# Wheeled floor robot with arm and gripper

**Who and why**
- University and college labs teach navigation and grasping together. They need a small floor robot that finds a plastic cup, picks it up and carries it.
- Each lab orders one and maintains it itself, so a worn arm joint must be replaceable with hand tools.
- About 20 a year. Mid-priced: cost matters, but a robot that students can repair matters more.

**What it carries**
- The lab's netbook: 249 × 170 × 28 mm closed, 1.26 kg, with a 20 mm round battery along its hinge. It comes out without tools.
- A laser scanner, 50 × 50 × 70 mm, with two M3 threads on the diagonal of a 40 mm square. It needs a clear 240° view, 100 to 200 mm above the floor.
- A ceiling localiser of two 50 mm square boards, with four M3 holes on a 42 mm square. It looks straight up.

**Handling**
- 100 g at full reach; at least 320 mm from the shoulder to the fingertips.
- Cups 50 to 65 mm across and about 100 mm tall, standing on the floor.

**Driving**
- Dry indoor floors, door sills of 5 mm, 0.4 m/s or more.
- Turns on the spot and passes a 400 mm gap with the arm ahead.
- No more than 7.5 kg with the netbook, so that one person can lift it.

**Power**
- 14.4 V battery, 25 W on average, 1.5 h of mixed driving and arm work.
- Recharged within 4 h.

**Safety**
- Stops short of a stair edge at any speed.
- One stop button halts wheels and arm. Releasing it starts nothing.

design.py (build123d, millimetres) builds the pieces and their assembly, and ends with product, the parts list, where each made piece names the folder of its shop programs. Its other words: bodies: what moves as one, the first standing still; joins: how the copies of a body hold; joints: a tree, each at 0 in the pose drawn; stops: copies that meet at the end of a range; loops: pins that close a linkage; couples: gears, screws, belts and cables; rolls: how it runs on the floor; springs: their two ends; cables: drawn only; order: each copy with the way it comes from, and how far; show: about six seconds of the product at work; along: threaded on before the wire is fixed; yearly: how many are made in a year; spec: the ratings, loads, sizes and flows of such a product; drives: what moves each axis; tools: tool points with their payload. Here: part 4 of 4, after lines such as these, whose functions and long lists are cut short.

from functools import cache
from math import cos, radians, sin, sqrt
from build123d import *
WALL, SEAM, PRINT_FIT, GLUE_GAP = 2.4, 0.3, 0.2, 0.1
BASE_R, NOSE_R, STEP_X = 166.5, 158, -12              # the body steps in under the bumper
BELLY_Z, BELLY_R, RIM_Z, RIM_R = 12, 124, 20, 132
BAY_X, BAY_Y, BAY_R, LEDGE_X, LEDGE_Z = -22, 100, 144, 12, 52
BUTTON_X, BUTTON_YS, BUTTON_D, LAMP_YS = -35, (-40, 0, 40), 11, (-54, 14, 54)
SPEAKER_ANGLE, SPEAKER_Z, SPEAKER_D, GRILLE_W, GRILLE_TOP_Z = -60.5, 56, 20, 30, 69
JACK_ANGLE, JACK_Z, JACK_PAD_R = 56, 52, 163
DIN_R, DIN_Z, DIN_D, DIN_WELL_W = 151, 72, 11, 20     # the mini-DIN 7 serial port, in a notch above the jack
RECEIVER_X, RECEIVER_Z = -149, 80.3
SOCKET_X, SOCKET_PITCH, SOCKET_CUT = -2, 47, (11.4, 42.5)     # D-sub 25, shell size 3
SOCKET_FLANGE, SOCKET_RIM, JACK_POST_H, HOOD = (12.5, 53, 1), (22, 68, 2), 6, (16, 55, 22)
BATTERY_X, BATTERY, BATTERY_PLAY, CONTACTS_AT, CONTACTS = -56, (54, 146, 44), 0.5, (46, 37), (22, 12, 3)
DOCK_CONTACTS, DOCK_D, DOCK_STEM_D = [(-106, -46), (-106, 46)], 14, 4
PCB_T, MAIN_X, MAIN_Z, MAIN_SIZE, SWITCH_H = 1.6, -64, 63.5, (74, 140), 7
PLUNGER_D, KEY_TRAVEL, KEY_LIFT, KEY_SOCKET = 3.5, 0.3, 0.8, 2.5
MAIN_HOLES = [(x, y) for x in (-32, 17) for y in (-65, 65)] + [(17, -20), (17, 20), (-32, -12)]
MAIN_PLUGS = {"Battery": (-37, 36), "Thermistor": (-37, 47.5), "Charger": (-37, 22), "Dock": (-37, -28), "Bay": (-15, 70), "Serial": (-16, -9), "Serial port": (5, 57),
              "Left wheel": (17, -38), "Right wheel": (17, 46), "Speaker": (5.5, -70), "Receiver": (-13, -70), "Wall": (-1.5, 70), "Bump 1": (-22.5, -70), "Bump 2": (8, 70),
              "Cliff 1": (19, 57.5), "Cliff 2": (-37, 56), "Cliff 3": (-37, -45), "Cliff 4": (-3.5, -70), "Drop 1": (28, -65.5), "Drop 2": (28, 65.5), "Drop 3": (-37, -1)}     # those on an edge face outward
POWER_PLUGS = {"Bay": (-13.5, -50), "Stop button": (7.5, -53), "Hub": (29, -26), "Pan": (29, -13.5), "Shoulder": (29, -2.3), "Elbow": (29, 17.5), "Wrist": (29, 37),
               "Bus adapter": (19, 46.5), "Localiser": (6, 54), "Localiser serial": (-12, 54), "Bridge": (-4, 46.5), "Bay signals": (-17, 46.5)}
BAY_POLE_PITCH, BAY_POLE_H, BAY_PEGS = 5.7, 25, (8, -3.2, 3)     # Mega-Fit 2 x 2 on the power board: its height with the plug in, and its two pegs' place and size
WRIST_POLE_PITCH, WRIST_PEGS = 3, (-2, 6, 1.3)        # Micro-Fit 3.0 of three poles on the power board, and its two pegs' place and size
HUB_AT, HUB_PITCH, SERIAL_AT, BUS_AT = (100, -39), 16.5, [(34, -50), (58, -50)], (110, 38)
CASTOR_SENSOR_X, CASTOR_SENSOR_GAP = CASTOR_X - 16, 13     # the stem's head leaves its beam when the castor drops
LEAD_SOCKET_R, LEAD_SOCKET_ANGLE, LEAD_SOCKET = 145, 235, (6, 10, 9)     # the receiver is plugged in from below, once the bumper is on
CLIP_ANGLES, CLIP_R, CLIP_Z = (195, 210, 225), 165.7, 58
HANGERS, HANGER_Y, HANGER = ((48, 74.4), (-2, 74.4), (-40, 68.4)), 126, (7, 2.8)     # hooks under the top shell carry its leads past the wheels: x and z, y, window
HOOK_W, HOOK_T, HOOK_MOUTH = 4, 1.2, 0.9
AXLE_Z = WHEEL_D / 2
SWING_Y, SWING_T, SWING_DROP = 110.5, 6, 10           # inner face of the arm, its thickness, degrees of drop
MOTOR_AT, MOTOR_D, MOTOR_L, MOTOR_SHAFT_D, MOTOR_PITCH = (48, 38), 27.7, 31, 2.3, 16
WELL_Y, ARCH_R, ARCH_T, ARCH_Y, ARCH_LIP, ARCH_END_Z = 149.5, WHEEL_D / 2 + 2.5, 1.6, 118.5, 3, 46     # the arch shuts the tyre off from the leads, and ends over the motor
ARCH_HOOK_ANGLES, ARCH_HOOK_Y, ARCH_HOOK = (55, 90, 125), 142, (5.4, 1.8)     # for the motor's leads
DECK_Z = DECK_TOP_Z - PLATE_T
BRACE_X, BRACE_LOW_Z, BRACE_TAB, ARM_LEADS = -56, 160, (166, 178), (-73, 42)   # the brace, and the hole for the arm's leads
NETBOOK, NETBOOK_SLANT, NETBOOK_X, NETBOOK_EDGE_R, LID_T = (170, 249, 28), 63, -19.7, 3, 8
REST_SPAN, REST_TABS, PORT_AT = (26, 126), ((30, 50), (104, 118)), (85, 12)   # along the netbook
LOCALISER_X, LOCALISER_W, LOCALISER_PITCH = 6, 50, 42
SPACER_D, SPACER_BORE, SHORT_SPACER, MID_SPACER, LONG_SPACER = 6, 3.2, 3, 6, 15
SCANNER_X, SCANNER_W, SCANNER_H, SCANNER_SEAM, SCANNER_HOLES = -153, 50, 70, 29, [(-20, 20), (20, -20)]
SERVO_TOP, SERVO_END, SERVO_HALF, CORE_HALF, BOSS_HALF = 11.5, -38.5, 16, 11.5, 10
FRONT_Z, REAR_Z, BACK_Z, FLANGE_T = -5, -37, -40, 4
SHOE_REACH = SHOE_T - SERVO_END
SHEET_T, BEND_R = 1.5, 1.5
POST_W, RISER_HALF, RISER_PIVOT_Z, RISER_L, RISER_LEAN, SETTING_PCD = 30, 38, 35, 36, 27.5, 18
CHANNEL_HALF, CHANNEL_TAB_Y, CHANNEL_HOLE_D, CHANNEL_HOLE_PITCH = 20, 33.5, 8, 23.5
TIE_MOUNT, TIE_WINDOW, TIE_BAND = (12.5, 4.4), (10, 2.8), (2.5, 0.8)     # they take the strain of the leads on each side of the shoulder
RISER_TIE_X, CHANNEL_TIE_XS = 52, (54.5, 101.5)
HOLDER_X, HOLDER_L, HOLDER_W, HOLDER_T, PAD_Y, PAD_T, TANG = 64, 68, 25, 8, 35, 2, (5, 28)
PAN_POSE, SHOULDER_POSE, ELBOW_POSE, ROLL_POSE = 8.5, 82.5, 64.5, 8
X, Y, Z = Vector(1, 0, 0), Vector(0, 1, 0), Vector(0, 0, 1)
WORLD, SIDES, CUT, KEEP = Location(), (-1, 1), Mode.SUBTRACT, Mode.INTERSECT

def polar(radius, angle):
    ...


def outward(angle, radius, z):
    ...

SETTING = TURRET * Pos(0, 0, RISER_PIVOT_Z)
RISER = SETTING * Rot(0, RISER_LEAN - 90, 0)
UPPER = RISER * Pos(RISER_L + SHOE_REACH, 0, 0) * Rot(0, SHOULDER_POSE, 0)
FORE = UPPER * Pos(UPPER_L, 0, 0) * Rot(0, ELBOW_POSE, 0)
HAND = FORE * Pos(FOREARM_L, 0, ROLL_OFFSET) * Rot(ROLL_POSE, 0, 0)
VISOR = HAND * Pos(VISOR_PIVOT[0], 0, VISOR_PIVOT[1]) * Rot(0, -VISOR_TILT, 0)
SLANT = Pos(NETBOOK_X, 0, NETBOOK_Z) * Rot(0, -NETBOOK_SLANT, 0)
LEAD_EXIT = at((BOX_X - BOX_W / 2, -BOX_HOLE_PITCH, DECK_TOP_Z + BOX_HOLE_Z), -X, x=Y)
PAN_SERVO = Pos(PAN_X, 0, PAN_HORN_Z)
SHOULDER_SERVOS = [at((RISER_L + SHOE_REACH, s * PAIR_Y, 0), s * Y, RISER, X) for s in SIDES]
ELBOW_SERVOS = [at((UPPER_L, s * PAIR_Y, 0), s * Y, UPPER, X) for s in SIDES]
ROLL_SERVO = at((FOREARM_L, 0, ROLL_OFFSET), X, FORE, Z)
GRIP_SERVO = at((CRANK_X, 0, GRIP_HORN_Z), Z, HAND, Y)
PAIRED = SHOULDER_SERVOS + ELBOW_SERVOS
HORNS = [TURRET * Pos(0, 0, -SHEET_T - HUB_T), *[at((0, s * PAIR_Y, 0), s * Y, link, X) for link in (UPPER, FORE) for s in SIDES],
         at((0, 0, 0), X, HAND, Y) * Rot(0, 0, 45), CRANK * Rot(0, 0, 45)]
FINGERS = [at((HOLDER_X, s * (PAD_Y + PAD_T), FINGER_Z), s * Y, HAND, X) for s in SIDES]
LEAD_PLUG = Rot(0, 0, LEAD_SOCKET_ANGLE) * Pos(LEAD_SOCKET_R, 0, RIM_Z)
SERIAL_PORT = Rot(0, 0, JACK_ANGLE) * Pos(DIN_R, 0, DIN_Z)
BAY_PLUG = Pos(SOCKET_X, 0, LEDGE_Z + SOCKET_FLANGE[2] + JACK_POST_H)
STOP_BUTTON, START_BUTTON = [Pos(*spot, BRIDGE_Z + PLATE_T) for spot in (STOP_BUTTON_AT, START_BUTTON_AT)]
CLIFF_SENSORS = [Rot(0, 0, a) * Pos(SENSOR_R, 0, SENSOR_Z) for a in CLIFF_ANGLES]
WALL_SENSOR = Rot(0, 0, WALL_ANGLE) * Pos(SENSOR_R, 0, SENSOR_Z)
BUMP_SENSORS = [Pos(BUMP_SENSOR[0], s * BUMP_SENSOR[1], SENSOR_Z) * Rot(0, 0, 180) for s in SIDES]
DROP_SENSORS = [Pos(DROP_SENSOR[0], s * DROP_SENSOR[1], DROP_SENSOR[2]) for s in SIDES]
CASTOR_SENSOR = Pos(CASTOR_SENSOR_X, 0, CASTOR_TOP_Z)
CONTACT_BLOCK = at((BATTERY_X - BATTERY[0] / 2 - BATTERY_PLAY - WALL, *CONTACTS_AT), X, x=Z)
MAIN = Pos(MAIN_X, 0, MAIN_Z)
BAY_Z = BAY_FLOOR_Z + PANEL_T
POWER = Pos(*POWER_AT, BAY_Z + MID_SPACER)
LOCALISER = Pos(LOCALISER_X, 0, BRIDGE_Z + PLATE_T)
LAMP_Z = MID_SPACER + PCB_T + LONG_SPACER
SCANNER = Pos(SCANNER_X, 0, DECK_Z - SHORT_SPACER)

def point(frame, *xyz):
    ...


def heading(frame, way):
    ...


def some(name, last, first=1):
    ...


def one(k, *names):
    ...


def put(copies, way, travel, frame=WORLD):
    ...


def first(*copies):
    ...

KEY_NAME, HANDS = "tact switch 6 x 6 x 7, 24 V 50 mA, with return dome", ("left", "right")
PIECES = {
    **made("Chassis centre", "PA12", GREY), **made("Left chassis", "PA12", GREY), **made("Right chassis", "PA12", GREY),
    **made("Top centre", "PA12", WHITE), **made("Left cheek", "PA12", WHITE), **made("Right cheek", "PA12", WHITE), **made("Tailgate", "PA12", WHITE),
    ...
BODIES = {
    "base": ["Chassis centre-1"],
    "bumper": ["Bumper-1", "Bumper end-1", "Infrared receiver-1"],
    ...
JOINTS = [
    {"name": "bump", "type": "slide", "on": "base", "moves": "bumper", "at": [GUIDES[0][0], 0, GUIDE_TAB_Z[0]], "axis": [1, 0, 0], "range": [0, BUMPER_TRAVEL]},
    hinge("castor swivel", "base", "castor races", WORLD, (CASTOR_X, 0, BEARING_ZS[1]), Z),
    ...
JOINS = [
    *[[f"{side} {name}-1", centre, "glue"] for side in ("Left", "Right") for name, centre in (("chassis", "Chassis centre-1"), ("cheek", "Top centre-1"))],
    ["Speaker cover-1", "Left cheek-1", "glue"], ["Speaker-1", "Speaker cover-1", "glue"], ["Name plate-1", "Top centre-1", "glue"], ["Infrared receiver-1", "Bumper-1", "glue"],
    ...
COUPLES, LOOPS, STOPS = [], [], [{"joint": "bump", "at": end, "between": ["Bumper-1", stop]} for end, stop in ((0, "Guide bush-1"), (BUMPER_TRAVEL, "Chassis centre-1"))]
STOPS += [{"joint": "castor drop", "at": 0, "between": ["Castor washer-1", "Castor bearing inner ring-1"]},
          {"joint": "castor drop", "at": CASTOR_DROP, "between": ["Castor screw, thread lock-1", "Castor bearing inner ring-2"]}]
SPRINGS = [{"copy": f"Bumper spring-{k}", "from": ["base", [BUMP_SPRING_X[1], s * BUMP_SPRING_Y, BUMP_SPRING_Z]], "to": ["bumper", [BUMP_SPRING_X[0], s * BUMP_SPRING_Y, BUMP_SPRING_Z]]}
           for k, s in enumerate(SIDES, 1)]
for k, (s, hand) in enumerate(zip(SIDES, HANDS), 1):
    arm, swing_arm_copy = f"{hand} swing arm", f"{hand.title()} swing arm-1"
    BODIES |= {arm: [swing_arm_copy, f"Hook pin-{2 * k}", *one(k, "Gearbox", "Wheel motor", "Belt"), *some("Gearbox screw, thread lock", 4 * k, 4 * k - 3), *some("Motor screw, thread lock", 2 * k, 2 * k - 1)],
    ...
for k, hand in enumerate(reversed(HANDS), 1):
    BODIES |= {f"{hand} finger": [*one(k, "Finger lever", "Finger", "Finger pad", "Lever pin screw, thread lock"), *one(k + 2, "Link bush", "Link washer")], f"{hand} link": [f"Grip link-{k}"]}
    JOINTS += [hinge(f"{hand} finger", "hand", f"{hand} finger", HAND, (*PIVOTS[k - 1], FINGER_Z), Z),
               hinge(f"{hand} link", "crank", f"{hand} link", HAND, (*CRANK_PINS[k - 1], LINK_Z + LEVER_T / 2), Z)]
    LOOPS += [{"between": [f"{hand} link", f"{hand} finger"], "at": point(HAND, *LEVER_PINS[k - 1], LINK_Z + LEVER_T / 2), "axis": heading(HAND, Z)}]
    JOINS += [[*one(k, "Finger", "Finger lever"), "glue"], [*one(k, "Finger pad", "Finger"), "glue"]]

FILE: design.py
for k, y in enumerate(BUTTON_YS, 1):
    BODIES[f"key {k}"] = one(k, "Key plunger", "Button")
    JOINTS.append({"name": f"key {k}", "type": "slide", "on": "base", "moves": f"key {k}", "at": [BUTTON_X, y, MAIN_Z + PCB_T + 2.5], "axis": [0, 0, -1], "range": [0, KEY_TRAVEL],
                   "holds_by": one(k, "Key switch", "Key plunger")})      # it keeps no setting: the switch's dome returns it
    JOINS.append([*one(k, "Button", "Key plunger"), "rests"])
    STOPS.append({"joint": f"key {k}", "at": KEY_TRAVEL, "between": one(k, "Key plunger", "Key switch")})


def wheel_module(k):
    s = SIDES[k - 1]
    return [{"group": f"wheel module {k}", "steps": [
        first(f"{HANDS[k - 1].title()} swing arm-1"),
        put(one(k, "Gearbox", "Gearbox input", "Gearbox output"), s * Y, 20), put(some("Gearbox screw, thread lock", 4 * k, 4 * k - 3), -s * Y, 15),
        put(one(k, "Wheel motor", "Wheel motor rotor"), s * Y, 20), put(some("Motor screw, thread lock", 2 * k, 2 * k - 1), -s * Y, 15),
        put(one(k, "Gearbox pulley", "Motor pulley"), -s * Y, 10),
        {"put": [f"Belt-{k}"], "in_place": "wound"},     # an endless belt, stretched on over the flanges
        put(f"Wheel hub-{k}", s * Y, 10), put(f"Hub set screw, thread lock-{k}", X, 12), put(f"Wheel washer-{k}", s * Y, 5), put(f"Wheel screw, thread lock-{k}", s * Y, 12),
        {"group": f"wheel {k}", "steps": [first(f"Wheel-{k}"), put(f"Tyre-{k}", s * Y, 25)]}, put(f"@wheel {k}", s * Y, 30),
        put(some("Wheel bolt, thread lock", 3 * k, 3 * k - 2), s * Y, 12)]},
        put(f"@wheel module {k}", Z, 80), put(f"Swing pin-{k}", -s * Y, 45), put(f"Suspension spring-{k}", Z, 20), put(some("Hook pin", 2 * k, 2 * k - 1), -s * Y, 12)]


def servo(k):
    return [first(*one(k, "Servo", "Servo horn")), put(f"Horn centre screw-{k}", Z, 15, HORNS[k - 1])]


def servo_in_foot(k):
    frame = PAIRED[k - 1]
    return {"group": f"footed servo {k}", "steps": [
        first(f"Servo foot-{k}"), put(some("Foot insert", 4 * k, 4 * k - 3), X, 12, frame),
        {"group": f"servo {k + 1}", "steps": servo(k + 1)}, put(f"@servo {k + 1}", X, 15, frame),
        put(some("Foot screw", 4 * k - 2, 4 * k - 3), Z, 10, frame), put(some("Foot screw", 4 * k, 4 * k - 1), -Z, 10, frame)]}


def from_both_sides(name, count, frame, travel, start=1, inward=1):
    """The first count of them from -y, the next from +y; nuts inside come the other way."""
    return [put(some(name, start + count * (n + 1) - 1, start + count * n), s * inward * Y, travel, frame) for n, s in enumerate(SIDES)]


SPEAKER_WAY, JACK_WAY = Vector(polar(1, SPEAKER_ANGLE)), Vector(polar(1, JACK_ANGLE))
ORDER = [
    first("Chassis centre-1"), put("Left chassis-1", -Y, 10), put("Right chassis-1", Y, 10), put("Battery contacts-1", -X, 6),
    put(some("Dock contact", 2), -Z, 10), put("Receiver socket-1", Z, 10), *wheel_module(1), *wheel_module(2),
    *[put(one(k, "Castor bearing outer ring", "Castor bearing inner ring"), -Z, 55) for k in (2, 1)],
    {"group": "castor", "steps": [first("Castor fork-1"), put("Castor nut-1", -Z, 30), put("Roller-1", -Z, 30), put("Roller pin-1", -Y, 25), put("Castor washer-1", Z, 5)]},
    put("@castor", -Z, 55), put("Castor screw, thread lock-1", Z, 30),
    {"group": "tail wheel", "steps": [first("Tail bracket-1"), put("Tail roller-1", -Z, 25), put("Tail pin-1", -Y, 35)]},
    put("@tail wheel", -Z, 20), put(some("Tail screw", 2), -Z, 15),
    put([*some("Cliff sensor", 4), "Wall sensor-1", *some("Bump sensor", 2), *some("Wheel drop sensor", 2), "Castor drop sensor-1"], Z, 40), put(some("Sensor screw", 10), Z, 20),
    put(["Left wheel arch-1", "Right wheel arch-1"], Z, 55), put(some("Arch screw", 4), Z, 15),
    {"group": "main board", "steps": [first("Main board-1"), *[put(one(k, "Key switch", "Key plunger"), Z, 10) for k in (1, 2, 3)], put(some("Button", 3), Z, 10)]}, put("@main board", Z, 20), put(some("Board screw", len(MAIN_HOLES)), Z, 12),
    put("Bay floor-1", Z, 60), put(some("Floor screw", 2), Z, 15), put(some("Board spacer", 5), Z, 10), put("Power board-1", Z, 10), put("Converter guard-1", Z, 20), put(some("Power board screw", 5), Z, 20),
    put(["USB hub-1", *some("Serial adapter", 2), "Servo bus adapter-1"], Z, 20),
    {"group": "top shell", "steps": [
        first("Top centre-1"), put(["Left cheek-1", "Right cheek-1"], -Z, 65), put(some("Mount insert", 4), Z, 10), put("Name plate-1", Z, 5), put("Serial port-1", Z, 25),
        put("Bay socket-1", Z, 45), put(some("Jack post", 2), Z, 40), put(some("Socket nut", 2), -Z, 10),
        {"group": "speaker", "steps": [first("Speaker cover-1"), put("Speaker-1", -SPEAKER_WAY, 10)]}, put("@speaker", -Z, 40),
        put("Charging jack-1", JACK_WAY, 20), put("Jack nut-1", -JACK_WAY, 12)]},
    put("@top shell", Z, 80), put(some("Shell screw", 6), -Z, 45), put("Tailgate-1", X, 50), put(some("Tailgate screw", 2), -Z, 15),
    put(some("Bumper spring", 2), -X, 30),
    {"group": "bumper", "steps": [first("Bumper-1"), put("Bumper end-1", -Z, 75), put("Infrared receiver-1", Z, 10)]}, put("@bumper", -X, 160),
    put(some("Guide bush", 2), -Z, 10), put(some("Guide washer", 2), -Z, 10), put(some("Guide screw", 2), -Z, 15), put("Receiver plug-1", -Z, 10),
    put("Battery-1", -Z, 50), put("Battery door-1", -Z, 10), put(some("Door screw", 2), -Z, 12), put("Bay plug-1", Z, 35), put(some("Plug screw", 2), Z, 30),

    {"group": "frame", "steps": [
        first("Side plate-1"), put(["Brace-1", "Backrest-1"], Y, 15), put("Side plate-2", Y, 15),
        put([f"Trapped nut-{k}" for k in (1, 2, 5, 6, 9)], -Y, 10), put([f"Trapped nut-{k}" for k in (3, 4, 7, 8, 10)], Y, 10), put("Trapped nut-11", -X, 10),
        put("Foot plate-1", -Z, 15), put(some("Foot plate screw", 4), -Z, 25), put(some("Netbook stop", 2), Z, 10)]},
    put("@frame", Z, 20), put(some("Mount screw", 4), Z, 15),
    {"group": "deck", "steps": [first("Deck-1"), put(some("Short spacer", 2), -Z, 10), put("Laser scanner-1", -Z, 10), put(some("Scanner screw", 2), Z, 15)]},
    put("@deck", Z, 150), put(some("Frame screw", 4), Z, 25),
    {"group": "bridge", "steps": [
        first("Bridge-1"), put(some("Board spacer", 9, 6), Z, 10), put("Localiser camera-1", Z, 10), put(some("Long spacer", 4), Z, 20), put("Localiser emitters-1", Z, 15),
        put(some("Short spacer", 6, 3), Z, 10), put(some("Localiser screw", 4), Z, 45), put(some("Localiser nut", 4), -Z, 12), put(one(1, "Stop button", "Stop button head"), Z, 35), put("Stop button nut-1", -Z, 30),
        put(one(1, "Start button", "Start button head"), Z, 25), put("Start button nut-1", -Z, 20)]},
    put("@bridge", Z, 35), put(some("Frame screw", 6, 5), Z, 25),

    {"group": "arm box", "steps": [first("Arm box-1"), put("Grommet-1", -X, 8), put(some("Ball shim", 4), Z, 5), put(some("Ball support", 4), Z, 12), put(some("Ball support nut", 4), -Z, 45),
                                   {"group": "servo 1", "steps": servo(1)}, put("@servo 1", -Z, 50), put(some("Pan servo screw", 4), Z, 10)]},
    put("@arm box", Z, 20), put([*some("Box screw", 3), "Brace screw-1"], Z, 25), put(some("Box nut", 3), -Z, 10),
    put("Hub-1", Z, 10), put("Turntable disc-1", Z, 10), put("Upright-1", Z, 10), put(some("Hub screw", 4), Z, 15),
    {"group": "riser", "steps": [first("Riser-1"), servo_in_foot(1), put("@footed servo 1", X, 10, RISER), servo_in_foot(2), put("@footed servo 2", X, 10, RISER),
                                 put(some("Riser screw", 8), -X, 10, RISER), put("Tie mount-1", Z, 10, RISER)]},
    put("@riser", X, 45, RISER), *from_both_sides("Setting pivot", 1, SETTING, 12), *from_both_sides("Setting pivot nut", 1, SETTING, 8, inward=-1),
    *from_both_sides("Setting screw, thread lock", 2, SETTING, 10), *from_both_sides("Setting nut", 2, SETTING, 6, inward=-1),
    {"group": "upper arm", "steps": [
        first("Elbow plate-1"), servo_in_foot(3), put("@footed servo 3", X, 10, UPPER), servo_in_foot(4), put("@footed servo 4", X, 10, UPPER),
        put(some("Plate screw", 4), -X, 10, UPPER), put("Upper arm channel-1", -X, 10, UPPER), put(some("Channel screw", 4), -X, 10, UPPER),
        put("Shoulder fork-1", -X, 10, UPPER), put(some("Fork screw, thread lock", 4), -X, 10, UPPER), put(some("Fork washer", 4), X, 8, UPPER), put(some("Fork nut", 4), X, 8, UPPER),
        put(some("Tie mount", 3, 2), -Z, 20, UPPER)]},
    put("@upper arm", X, 40, UPPER), *from_both_sides("Horn screw", 4, UPPER, 10),
    {"group": "forearm", "steps": [*servo(6), put("Side frame-1", Y, 10, ROLL_SERVO), put("Side frame-2", -Y, 10, ROLL_SERVO), put(some("Side frame screw", 4), X, 10, FORE),
                                   put("Elbow fork-1", -X, 10, FORE), put(some("Wrist screw", 4), -X, 12, FORE)]},
    put("@forearm", X, 40, FORE), *from_both_sides("Horn screw", 4, FORE, 10, start=9),
    put("Sensor arm-1", X, 10, HAND), put("Hand frame-1", X, 15, HAND), put("Hand stay-1", X, 15, HAND), put(some("Hand screw", 4), X, 8, HAND),
    {"group": "servo 7", "steps": servo(7)}, put("@servo 7", -Z, 30, HAND), put(some("Grip servo screw", 3) + some("Stay screw", 2), Z, 10, HAND), put("Stay nut-1", -Z, 6, HAND),
    put("Crank-1", Z, 10, HAND), put(some("Crank screw", 4), Z, 10, HAND), put(some("Pivot bush", 2), Z, 12, HAND),
    *[step for k in (1, 2) for step in ({"group": f"finger {k}", "steps": [first(f"Finger lever-{k}"), put(f"Finger-{k}", X, 32, HAND), put(f"Finger pad-{k}", -Z, 5, FINGERS[k - 1])]},
                                        put(f"@finger {k}", Z, 10, HAND))],
    put("Pivot strap-1", Z, 5, HAND), put(some("Pivot screw", 2), Z, 20, HAND), put(some("Pivot nut", 2), -Z, 10, HAND),
    put(some("Link bush", 4), Z, 6, HAND), put(some("Grip link", 2), Z, 6, HAND), put(some("Link washer", 4), Z, 5, HAND),
    put([*some("Crank pin screw, thread lock", 2), *some("Lever pin screw, thread lock", 2)], Z, 14, HAND),
    put("Sensor plate-1", X, 30, VISOR), *from_both_sides("Sensor plate screw", 1, VISOR, 12), *from_both_sides("Sensor plate nut", 1, VISOR, 8, inward=-1),
    put("Netbook-1", X, 175, SLANT), put("USB plug-1", -Y, 30),
]


def plug(body, frame, spot, way):
    """A cable's end, and the way in which the cable leaves it."""
    return body, Vector(point(frame, *spot)), Vector(heading(frame, way))


def via(body, frame, *spots):
    return [(body, Vector(point(frame, *spot)), None) for spot in spots]


def fixed(*spots):
    return via("base", WORLD, *spots)

def cable(d, colour, start, between, end):
    """From plug to plug; at each point between, it runs along the arc through that point and its neighbours."""
    stations = [start, *between, (*end[:2], -end[2])]
    through = []
    for k, (body, spot, way) in enumerate(stations):
        if way is None:
            before, after = spot - stations[k - 1][1], stations[k + 1][1] - spot
            way = before * (after.length / before.length) + after * (before.length / after.length)
        through.append([body, [round(v, 2) for v in spot], [round(v, 3) for v in way.normalized()]])
    return {"d": d, "finish": f"{colour} plastic", "through": through}


def on_main(name, dx=0, dy=0):
    """Out of a plug on the board's edge, or up from one on its face."""
    x, y = MAIN_PLUGS[name]
    out = Vector(int(2 * x / MAIN_SIZE[0]), int(2 * y / MAIN_SIZE[1]))
    return plug("base", MAIN, (x + dx, y + dy, PCB_T + 2 * out.length), out if out.length else Z)


def on_power(name, dx=0, dy=0):
    x, y = POWER_PLUGS[name]
    return plug("base", POWER, (x + dx, y + dy, PCB_T), Z)


def on_sensor(frame, x, z):
    return plug("base", frame, (x, 0, z), Z)


def in_bay(spot, high, dy=0):
    return plug("base", WORLD, (spot[0], spot[1] + dy, BAY_Z + high), Z)


def under_socket(y):
    return plug("base", WORLD, (SOCKET_X, y, LEDGE_Z - 7), -Z)


def on_bay_plug(y, z=0):
    return plug("base", BAY_PLUG, (HOOD[0] / 2 + 4, y, HOOD[2] / 2 + z), X)


def on_battery(pole):
    return plug("base", CONTACT_BLOCK, (0, -pole * CONTACTS[0] / 3, -CONTACTS[2]), -Z)


def hub_port(k):
    return in_bay(HUB_AT, 3, HUB_PITCH * (k - 2.5))


def bus_side(body, servo_frame, side, strand=0):
    """One of a servo's two sockets, entered from the side."""
    return plug(body, servo_frame, (-10 + BUS_PITCH * strand, side, BACK_Z + 1.3), side * Y)


def bus_back(body, servo_frame, side, strand=0):
    return plug(body, servo_frame, (-10 + BUS_PITCH * strand, side * 5.5, REAR_Z + 3), -Z)


def past_wheel(side, dy):
    """Forward through the top shell's hooks, and down through a loop of spare lead ahead of the wheel arch."""
    y, (rear, middle, front) = side * (HANGER_Y + dy), [[(x + k * HOOK_W / 2, z) for k in (1, -1)] for x, z in HANGERS]
    return fixed(*[(x, y, z) for x, z in (*rear, *middle, (-22, 69.6), *front, (-47, 66), (-50, 59), (-50, 48), (-52.5, 42), (-58.5, 39.5), (-64.5, 42))], (-67, y - 2 * side, 49))


def over_arch(side, dy):
    """Forward through the hooks on the wheel arch."""
    spots = [polar(ARCH_R + ARCH_T + ARCH_HOOK[1] / 2, angle + k) for angle in ARCH_HOOK_ANGLES for k in (-4, 4)]
    return fixed(*[(x, side * (ARCH_HOOK_Y + dy), AXLE_Z + z) for x, z in spots])


def to_bridge(dy):
    """From the bay, past the netbook's far edge and up through the deck's front opening."""
    return fixed((32 + dy, 86, 90), (12 + dy, 122 + dy, 90), (-18, 131 + dy, 90), (-38, 131 + dy, 108), (-34, 126 + dy, 156), (-24, 112 + dy, 201))


BUS_PITCH, STRANDS, WIRE_D, TWISTED_D, RIBBON_D, USB_D, POWER_D, CORE_D = 2.5, (-1, 0, 1), 1.3, 2.4, 1.2, 4.5, 4, 2.8
CORES = list(zip(STRANDS, ("black", "yellow", "red")))      # ground, the wheels' rail and the switched battery: silicone cores of 1.5 mm2
BAY_POLES = {n: (a * BAY_POLE_PITCH / 2, b * BAY_POLE_PITCH / 2) for n, (a, b) in zip(STRANDS, ((-1, 1), (1, -1), (1, 1)))}
GRIP_LEAD_LOOP = [(18, -2, -13), (22, -4, -21), (27, -10, -28), (32, -12, -35), (33, -11, -43), (27, -8, -48), (21, -6, -42), (23, -4, -33), (28, -2, -27)]     # in the forearm's frame
LOCALISER_WIRES = [("white", -24, 0), ("yellow", -31, 0), ("grey", -47, 1), ("brown", -43, 1), ("red", -40, 1), ("black", -37, 1), ("black", -34, 1), ("#70585c", -27, 1)]   # colour, x at the deck, board

BASE_CABLES = [     # the top shell's leads are plugged in while it is held 80 above its place; their spare length then hangs ahead of the wheel arches
    *[cable(CORE_D, colour, on_battery(pole), fixed((-104, 45 + 5.5 * pole, 40), (-117, 41 + 3.5 * pole, 53), (-113, 37 + 2.5 * pole, 65)), on_main("Battery", 0, 2.5 * pole)) for pole, colour in zip(SIDES, ("red", "black"))],
    cable(RIBBON_D, "white", on_battery(0), fixed((-101, 46, 41), (-110, 48, 56), (-108, 48, 65)), on_main("Thermistor")),
    *[cable(CORE_D, colour, on_main("Bay", 3.5 * n), fixed((-79 + 3.5 * n, 83, 63), (-73 + 3 * n, 89, 47 + 1.5 * n), (-48, 88, 36 + 3 * n), (-21, 80, 32 + 3 * n), (-8, 48, 28 + 3 * n), (SOCKET_X - 1, 20 + 5 * n, 30 + 2 * n)),
            under_socket(8 + 5 * n)) for n, colour in CORES],
    cable(2, "grey", on_main("Serial"), fixed((-77, -15, 73.5), (-69, -28, 73), (-56, -52, 72), (-44, -78, 68), (-24, -84, 44), (-10, -50, 39), (-3, -19, 36)), under_socket(-10)),
    cable(2, "grey", plug("base", SERIAL_PORT, (0, DIN_D / 2, -9), Y),
          fixed((68, 130, 65.5), (58, 125, 72)) + past_wheel(1, -2) + fixed((-64, 113, 60), (-56, 98, 65), (-55, 78, 70), (-58, 64, 72)), on_main("Serial port")),
    *[cable(1.3, colour, plug(f"{hand} swing arm", WORLD, (MOTOR_AT[0], s * (SWING_Y + SWING_T + MOTOR_L - 4.5 + 1.4 * n), MOTOR_AT[1] + 12), Z),
            fixed((45, s * (142 + 1.4 * n), 62), (37, s * (141 + 1.4 * n), 64), (30, s * (140.6 + 1.4 * n), 60.5)) + over_arch(s, 1.4 * n - 1.4)
            + fixed((-34 - n, s * (137 + n), 57), (-39 - 1.4 * n, s * 124, 59), (-38 - 1.4 * n, s * 112, 67), (-37 - 1.4 * n, s * 95, 70), (-40 - 1.4 * n, s * 72, 72), (-46, MAIN_PLUGS[f"{hand.title()} wheel"][1] + pin + s * 8, 73)),
            on_main(f"{hand.title()} wheel", 0, pin))
      for s, hand in zip(SIDES, HANDS) for n, (colour, pin) in enumerate((("red", -5), ("black", -3), ("grey", 2)))],       # motor pair and encoder ribbon
    *[cable(1.3, colour, plug("base", outward(JACK_ANGLE, BASE_R, JACK_Z), (1.5 * n, 0, -13), -Z),
            fixed((80, 122, 52 + 1.5 * n), (70, 123, 57 + 1.5 * n), (59, 127 + n, 70)) + past_wheel(1, 1.2 + 0.7 * n)
            + fixed((-73, 119 + n, 55), (-88, 100 + n, 54), (-119 - n, 70, 56), (-123 - n, 36, 61), (-113, 23 + n, 67)), on_main("Charger", 0, 1.25 * n))
      for n, colour in zip(SIDES, ("red", "black"))],
    cable(1.3, "black", plug("base", WORLD, (*DOCK_CONTACTS[0], BELLY_Z + 6), Z), fixed((-110, -43, 44), (-113, -33, 63)), on_main("Dock", 0, -1.25)),
    cable(1.3, "red", plug("base", WORLD, (*DOCK_CONTACTS[1], BELLY_Z + 6), Z), fixed((-117, 43, 38), (-136, 22, 52), (-144, 0, 56), (-135, -21, 62), (-114, -26, 67)), on_main("Dock", 0, 1.25)),
    *[cable(1, colour, plug("base", outward(SPEAKER_ANGLE, BASE_R - WALL, SPEAKER_Z), (0, 2 * n, -5), -Z),
            fixed((68 + n, n - 127, 60), (58, n - 126, 71.5)) + past_wheel(-1, -0.6 * n) + fixed((n - 63, -114, 61), (n - 57, -92, 68)), on_main("Speaker", n)) for n, colour in zip(SIDES, ("red", "black"))],
    cable(RIBBON_D, "grey", on_sensor(CLIFF_SENSORS[0], 9, 2), fixed((-57, 130, 54), (-54, 118, 65), (-49, 92, 69), (-46, 65, 72)), on_main("Cliff 1")),
    cable(RIBBON_D, "grey", on_sensor(CLIFF_SENSORS[1], 9, 2), fixed((-134, 50, 56), (-115, 56, 67)), on_main("Cliff 2")),
    cable(RIBBON_D, "grey", on_sensor(CLIFF_SENSORS[2], 9, 2), fixed((-134, -45, 56), (-115, -45, 67)), on_main("Cliff 3")),
    cable(RIBBON_D, "grey", on_sensor(CLIFF_SENSORS[3], 9, 2), fixed((-61, -132, 52), (-69, -120, 63), (-74, -98, 66), (-68, -80, 67)), on_main("Cliff 4")),
    cable(RIBBON_D, "grey", on_sensor(WALL_SENSOR, 9, 8), fixed((-80, 108, 60), (-69, 86, 68)), on_main("Wall")),
    cable(RIBBON_D, "grey", on_sensor(BUMP_SENSORS[0], 5.5, 6), fixed((-98, -94, 60), (-88, -80, 67)), on_main("Bump 1")),
    cable(RIBBON_D, "grey", on_sensor(BUMP_SENSORS[1], 5.5, 6), fixed((-96, 98, 62), (-72, 91, 71), (-58, 80, 68)), on_main("Bump 2")),
    *[cable(RIBBON_D, "grey", on_sensor(DROP_SENSORS[k - 1], 5.5, 6), fixed((-46, s * 112, 62), (-44, s * 100, 68), (-35, s * 86, 73), (-36, s * 71, 72)), on_main(f"Drop {k}")) for k, s in enumerate(SIDES, 1)],
    cable(RIBBON_D, "grey", plug("base", CASTOR_SENSOR, (7, -CASTOR_SENSOR_GAP / 2 - 3, 3), -Y), fixed((-123, -17, 67.5), (-113, -15, 67.5), (-108.5, -5, 67.3)), on_main("Drop 3")),
    cable(RIBBON_D, "grey", plug("base", LEAD_PLUG, (0, 0, LEAD_SOCKET[2]), Z), fixed((-82, -110, 56), (-78, -86, 67)), on_main("Receiver")),
    cable(RIBBON_D, "grey", plug("bumper", WORLD, (RECEIVER_X - 2.5, -1, RECEIVER_Z - 4), Vector(-2, -1, -1)),
          via("bumper", WORLD, (*polar(160, 183), 73.5), (*polar(164.5, 187), 66), *[(*polar(CLIP_R, a + k), CLIP_Z) for a in CLIP_ANGLES for k in (-2, 0, 2)],
              (*polar(165, 230), 48), (*polar(165, 229), 26), (*polar(161, 228), 17.5)) + fixed((*polar(150, 229), 17.5)),
          plug("base", LEAD_PLUG, (0, -LEAD_SOCKET[1] / 2, -2.5), -Y)),
]
BAY_CABLES = [      # their ends in the bay
    *[cable(CORE_D, colour, on_bay_plug(3 * n, 2), fixed((24 + 3 * n, 3 * n - 4, 71 + n))
            + via("base", POWER * Pos(*POWER_PLUGS["Bay"]), (*BAY_POLES[n], PCB_T + BAY_POLE_H - 3)), on_power("Bay", *BAY_POLES[n])) for n, colour in CORES],
    cable(POWER_D, "black", on_bay_plug(-2, -2.5), fixed((21, -10, 64), (28, -27, 55)), in_bay(SERIAL_AT[0], 10, 17)),
    cable(2, "grey", on_bay_plug(3, -2.5), fixed((20, 12, 66), (26, 50, 60), (31, 75, 49)), on_power("Bay signals")),
    *[cable(POWER_D, "black", on_power("Stop button", 4 * n), fixed((56 + 3 * n, -6, 58), (48 + 2.5 * n, 46, 76)) + to_bridge(2.2 * n) + fixed((-15, 113 + 2.2 * n, 219), (-1, 115 + 2.2 * n, 227)),
            plug("base", STOP_BUTTON, (0, 2.2 * n, -28), -Z)) for n in SIDES],
    *[cable(1.6, "black", on_power("Bridge", 4 * n),
            fixed((42 + 3 * n, 78, 60), (23 + 2 * n, 78, 82), (16 + 2 * n, 92, 95), (5 + n, 124 + n, 94), (-18, 134 + n, 94 + 1.4 * n), (-32 - 1.7 * n, 134, 112), (-28 + 1.7 * n, 132, 156),
                  (-30 + 1.7 * n, 126, 180), (-30 + 1.7 * n, 108, 201), (-15, y + 2, 223)), end)
      for n, y, end in ((-1, 88, plug("base", START_BUTTON, (0, -2, -20), -Z)), (0, 92, plug("base", START_BUTTON, (0, 2, -20), -Z)), (1, 104, plug("base", STOP_BUTTON, (-4, 0, -28), -Z)))],   # lamp, key and holding loop
    cable(TWISTED_D, "red", on_power("Hub"), fixed((86, 0, 46)), in_bay((HUB_AT[0] - 9, HUB_AT[1]), 12, 31)),
    cable(TWISTED_D, "black", in_bay(BUS_AT, 14, 24), fixed((92, 80, 54)), on_power("Bus adapter")),
    cable(TWISTED_D, "grey", in_bay(SERIAL_AT[1], 10, 17), fixed((50, -18, 58), (38, 70, 56)), on_power("Localiser serial")),
    # the spare lengths of the USB leads stand in loops behind the frame
    cable(USB_D, "black", hub_port(2), fixed((98, -51, 110), (93, -55, 174), (97, -33, 191), (100, -11, 172), (104, -10, 100), (84, -40, 62), (48, -64, 56)), in_bay(SERIAL_AT[0], 10, -17)),
    cable(USB_D, "black", hub_port(3), fixed((107, -29, 64), (125, -33, 80), (123, -42, 110), (108, -43, 136), (101, -64, 152), (97, -83, 134), (113, -85, 90), (92, -78, 64), (68, -70, 56)), in_bay(SERIAL_AT[1], 10, -17)),
    cable(USB_D, "black", hub_port(4), fixed((106, -21, 63), (124, -23, 82), (115, -24, 116), (110, 0, 140), (116, 22, 116), (124, 22, 75)), in_bay(BUS_AT, 14, -20)),
    cable(POWER_D, "#2a2c2a", plug("base", SLANT, (PORT_AT[0] - 4, -NETBOOK[1] / 2 - 20, PORT_AT[1] - 4.5), -Z),
          fixed((35, -159, 152), (73, -144, 131), (98, -108, 123), (116, -70, 110), (121, -56, 75)), in_bay((HUB_AT[0] + 10, HUB_AT[1]), 12)),
    cable(POWER_D, "black", plug("base", SCANNER, (-SCANNER_W / 2 - 2, -14, -24), -X),
          fixed((-190, -18, 174), (-194, -33, 187), (-190, -50, 199), (-183, -62, 206), (-171, -70, 207.5), (-155, -74, 207), (-110, -77, 207), (-72, -84, 207), (-50, -90, 208), (-33, -98, 194),
                (-28, -122, 155), (-18, -132, 110), (8, -131, 98), (55, -100, 104),
                (85, -73, 100), (96, -65, 73)), hub_port(1)),
    *[cable(1, colour, plug("base", LOCALISER, (-17 + 1.6 * n, -24, MID_SPACER + 3.5) if lower else (-12 + 2 * n, -LOCALISER_W / 2, LAMP_Z + PCB_T / 2), -Y),
            fixed((-17 + n if lower else -10 + 2 * n, -35, 279 if lower else 289), (x / 2 - 9, -56, 260), (x + 2, -86, 229), (x, -111, 202), (-36 + 1.1 * n, -127, 150), (-24 + 1.1 * n, -128, 104),
                  (4, -126, 90 + 1.1 * n), (32 + 1.1 * n, -88, 90), (44 + 1.1 * n, -40, 74), (50 + 1.5 * n, 72, 60)), on_power("Localiser", 2 * n - 7)) for n, (colour, x, lower) in enumerate(LOCALISER_WIRES)],
]


def to_arm_box(dy, dz):
    """From the bay, past the netbook and up through the deck."""
    return fixed((66 + dz, 62 + dy, 66), (46 + dz, 84 + dy, 89 + dz), (20, 121 + dy, 97 + dz), (-16, 131 + dy, 97 + dz), (-47 + dz, 126 + dy, 120), (-62 + dz, 70 + dy, 152),
                 (ARM_LEADS[0] + dz, ARM_LEADS[1] + dy, DECK_Z + 2))


def up_the_riser(shift):
    """Across the arm box and out of its front, through a loop that hangs there, round the upright, through its tie, and in between the two shoulder servos."""
    loop, x, z = -188 + 0.8 * shift, RISER_TIE_X - 0.5 + shift, CORE_HALF + TIE_MOUNT[1] + TIE_WINDOW[1] / 2
    return (fixed((-90, 43 + shift, 220), (-122, 44 + shift, 213), (-152 - shift, 30 + shift, 213), (-154 - shift, -4, 214), (-163, -24 + shift, 221))
            + via("base", LEAD_EXIT, (shift, 0, -SHEET_T / 2)) + fixed((loop + 0.5, -23 + shift, 223), (loop, 2, 215), (loop, 25, 213), (loop, 33, 216), (loop, 36, 224), (loop, 33, 232), (loop, 25, 235), (loop, -14, 236), (-178, -38 + shift, 247))
            + via("turret", RISER, (12 + shift, 47, -12), (20 + shift, 46, 13), (36 + shift, 44, 24), (x - 3, 36, z + 2.5), (x, 23, z), (x, 19, z), (x, 11, z + 1), (x + 0.3, 3.4, z - 1.1)))


def through_shoulder(out):
    """Between the servos and across the joint at its axis, where no angle changes the length; then under the fork and through the channel's two ties. out: from the middle of the bundle."""
    axis, y, z = RISER_L + SHOE_REACH, CHANNEL_HALF - SHEET_T - TIE_MOUNT[1] - TIE_WINDOW[1] / 2, out - 7.3
    return (via("turret", RISER, (55.5 + 0.8 * out, 0, 9.5 + 0.5 * out), (62 + 0.3 * out, 0, 5.6 + out), (69, 0, 5 + out), (axis + 0.8 * out, 0, 1 + 0.6 * out))
            + via("upper arm", UPPER, (9 + 0.3 * out, 0, 0.8 + 0.9 * out), (16 + 0.7 * out, 0, 0.7 * out - 5.2), (21 + 0.7 * out, 0.5, 0.7 * out - 12.5), (30, 3, out - 16.8), (42, 10, out - 12.5),
                  *[(x + k, y, z) for x in CHANNEL_TIE_XS for k in (-2, 2)]))


ARM_CABLES = [      # no lead feeds more than two servos; the loop ahead of the box gives the 70 that the turret takes at the end of its turn
    *[cable(WIRE_D, "black", on_power("Pan", 0, BUS_PITCH * n), to_arm_box(-3, 1.5 + 1.4 * n) + fixed((-88, 37, 220 + 1.4 * n), (-114 + 1.4 * n, 33 - 1.4 * n, 210), (-121 + 2.4 * n, 17, 206.3)),
            bus_side("base", PAN_SERVO, 1, n)) for n in STRANDS],
    cable(TWISTED_D, "black", on_power("Shoulder"), to_arm_box(0, 1.5) + up_the_riser(-2.9) + via("turret", RISER, (48.8, 0, 10), (48.6, 0, 4), (48, 0, -12), (51, 0.5, -21), (58, 2, -24), (65, 3, -20)), bus_side("turret", SHOULDER_SERVOS[1], 1)),
    cable(TWISTED_D, "black", on_power("Elbow"), to_arm_box(3, 1.5) + up_the_riser(-0.4) + through_shoulder(-2.2)
          + via("upper arm", UPPER, (116, 5, -13), (127, -2, -18), (141, -5, -26), (156, -4, -23)), bus_side("upper arm", ELBOW_SERVOS[0], -1)),
    *[cable(WIRE_D, "black", bus_side("turret", SHOULDER_SERVOS[1], -1, n),
            via("turret", RISER, (67 + 4 * n, 3, 21), (x + 5, 2, z - 6), (x - 1, 0, z), (x - 7, -2, z - 7), (57 + 2 * n, -3, 24), (66 + 2.5 * n, -3.3, 12)), bus_side("turret", SHOULDER_SERVOS[0], 1, n))
      for n, x, z in ((-1, 57, 51), (0, 61, 48), (1, 72, 48))],
    *[cable(WIRE_D, "black", on_power("Wrist", 0, WRIST_POLE_PITCH * n), to_arm_box(1.4 * n, -2) + up_the_riser(2.9 + 1.3 * n) + through_shoulder(1.1 + 1.35 * n)
            + via("upper arm", UPPER, (116, 8 + n, n - 10), (126, 2 + 1.4 * n, -16), (139 - 3 * n, 0, -28), (140 - 2 * n, 0, -42), (151 - 2 * n, 0, -43),
                  (153 + 1.4 * n, 0, -28), (151 + 1.4 * n, 0, -10), (152 + 1.4 * n, 0, 12), (156 + 1.5 * n, 1 + n, 24), (166, 3 + 1.4 * n, 30 - n), (177, 3 + 1.4 * n, 24 - n))
            + via("forearm", FORE, (6, 3 + 1.4 * n, 17), (20, 5, 9 + 2 * n)), bus_back("forearm", ROLL_SERVO, -1, n)) for n in STRANDS],
    *[cable(WIRE_D, "black", bus_side("upper arm", ELBOW_SERVOS[0], 1, n), via("upper arm", UPPER, (160 + 2.5 * n, -3.4, 14), (168, -2, 22 - 1.5 * n), (176 - 1.5 * n, 0, 13), (176 - 1.5 * n, 0, -12),
                                                                               (168, 2, 1.5 * n - 21), (160 + 2.5 * n, 3.4, -13)), bus_side("upper arm", ELBOW_SERVOS[1], 1, n)) for n in STRANDS],
    # the grip servo's lead is 200 long: its loop under the elbow gives what the hand takes at the ends of its roll
    *[cable(WIRE_D, "black", bus_back("forearm", ROLL_SERVO, 1, n),
            via("forearm", FORE, (20, -5 + 1.4 * n, 4 + n), *[(x, y + 1.4 * n, z) for x, y, z in GRIP_LEAD_LOOP], (36, 1.4 * n - 1, -26), (48, 1.4 * n, -31))
            + via("hand", HAND, (0, -4 + 1.4 * n, -66 + 2 * n), (14, -7 + 2 * n, -61 + 2 * n), (26, -10 + 2 * n, -47)), bus_back("hand", GRIP_SERVO, -1, n)) for n in STRANDS],
]

SERVO_DRIVE = {"rated": 0.3, "peak": 1.5, "speed": 354}
PAIR_DRIVE = {**SERVO_DRIVE, "rated": 2 * SERVO_DRIVE["rated"], "peak": 2 * SERVO_DRIVE["peak"]}

product = {
    "name": "Mobile robot with arm and gripper",
    "yearly": 20,
    "pieces": PIECES, "bodies": BODIES, "joins": JOINS, "joints": JOINTS, "stops": STOPS, "loops": LOOPS, "couples": COUPLES, "springs": SPRINGS,
    "rolls": {"along": [-1, 0, 0], "wheels": [["left wheel", "Tyre-1"], ["right wheel", "Tyre-2"], ["castor wheel", "Roller-1"]]},
    "drives": [
        *[{"joint": f"{hand} wheel", "by": one(k, "Wheel motor", "Wheel motor rotor"), "rated": 0.3, "peak": 1.0, "speed": 706} for k, hand in enumerate(HANDS, 1)],
        {"joint": "pan", "by": one(1, "Servo", "Servo horn"), **SERVO_DRIVE},
        {"joint": "shoulder", "by": one(2, "Servo", "Servo horn"), **PAIR_DRIVE},       # the sum of Servo-2 and Servo-3, back to back
        {"joint": "elbow", "by": one(4, "Servo", "Servo horn"), **PAIR_DRIVE},          # the sum of Servo-4 and Servo-5, back to back
        {"joint": "wrist roll", "by": one(6, "Servo", "Servo horn"), **SERVO_DRIVE},
        {"joint": "grip", "by": one(7, "Servo", "Servo horn"), **SERVO_DRIVE},
    ],
    "tools": [{"on": "Finger pad-1", "at": point(FINGERS[0], HOLDER_L - 15, 0, -PAD_T), "payload_kg": 0.1}],
    # Rails: battery 14.4 V, 3 Ah, by a 15 A fuse and the main switch Q2, Q3, which the power key turns on and the controller turns off (key, or pack under 12 V); 13.8 A at most.
    #   Ahead of the stop button: main board 5 V 0.5 A for controller and sensors; power board 5 V, 1.3 A of 5, for the localiser's camera and the hub, which feeds scanner and adapters.
    #   Behind it: the wheel bridges, 3.8 A; and by a 12 A fuse three 12 V converters of 5 A: pan and shoulder 4.5 A, elbow 3 A, wrist, gripper and emitters 3.1 A, all at stall.
    #   The netbook runs on its own battery, and takes only data from the hub.
    # Charging: a 22.5 V supply limited to 1.25 A, at the jack or the dock contacts, by a 2 A fuse and Q4; the controller runs from it, holds the main switch off,
    #   and ends the charge by the pack's voltage and thermistor after about 3 h.
    # Wheel motors (1.9 A limit) and their encoders: bridges U2, U3 and the controller, by two wires and a ribbon each to J5, J6 of the main board.
    # Cliff, wall, bump, wheel-drop and castor-drop sensors and the receiver: controller inputs, by three-wire ribbons to J10 to J19 and J22; speaker: Q1, J9.
    #   The cliff sensors stop the robot short of an edge from 0.3 m/s, the controller's limit off the map; from full speed it comes to rest on its belly, and the castor's drop halts it.
    #   The controller holds top speed to 0.4 m/s, and creeps at 0.05 m/s in reverse and for the first 100 mm forwards after reversing or turning on the spot.
    # Bay: three cores of 1.5 mm2 from J3 of the main board (MR30, 15 A) to J1 of the power board (Mega-Fit, 23 A, crimp contacts for 1.5 mm2).
    # Stop button: one break contact for the arm and one for the wheels, by a pair of 1.25 mm2 each to J7 of the power board. The third lies in the main switch's holding loop
    #   (J11 and J12 of the power board, the bay socket, J8 of the main board), so a stop also switches the base off: releasing the button starts nothing.
    # Start button: in parallel with the power key, by the same plugs; its lamp is on the power board's 5 V. The controller wakes with the bridges off, the servos without torque.
    # Servos, each with its own driver and potentiometer: four three-wire leads from J2, J3, J8, J9 of the power board, 3 A at most; their data comes from the bus adapter by J4.
    #   Each converter's leads end in plugs of their own series: JST EH for pan and shoulder, JST XA for the elbow, Micro-Fit 3.0 for wrist and gripper.
    # Localiser: eight wires to J5 of the power board, its data on by J6 to the second serial adapter. Base controller: J8, the bay socket, the first serial adapter; J20, the serial port.
    # Scanner and the three adapters: USB leads to the hub, and the hub's lead to the netbook. No drive has a brake or a fan.
    # A thin lead of several cores is one cable here, and most plugs are not drawn; each power core is spliced to five pins of the bay socket, whose spare inputs and outputs are left out
    "cables": BASE_CABLES + BAY_CABLES + ARM_CABLES,
    "order": ORDER,
    "show": [
        {"move": {"roll": 150, "shoulder": 20, "elbow": 10, "pan": -PAN_POSE}, "seconds": 1.2},
        {"move": {"shoulder": -8, "elbow": 12, "grip": -10}, "seconds": 0.8},
        {"move": {"grip": 25}, "seconds": 0.5},
        {"move": {"shoulder": 50, "elbow": 20, "wrist roll": 90, "pan": 70}, "seconds": 1.5},
        {"move": {"shoulder": -5, "elbow": 5, "wrist roll": 0, "pan": -85}, "seconds": 1.6},
        {"move": {"grip": -10}, "seconds": 0.4},
        {"move": {"shoulder": 0, "elbow": 0, "pan": 0, "grip": 0, "roll": 0}, "seconds": 1.2},
    ],
    "spec": {"grams": 6500, "volts": 14.4, "watts": 25, "run_hours": 1.5},
}
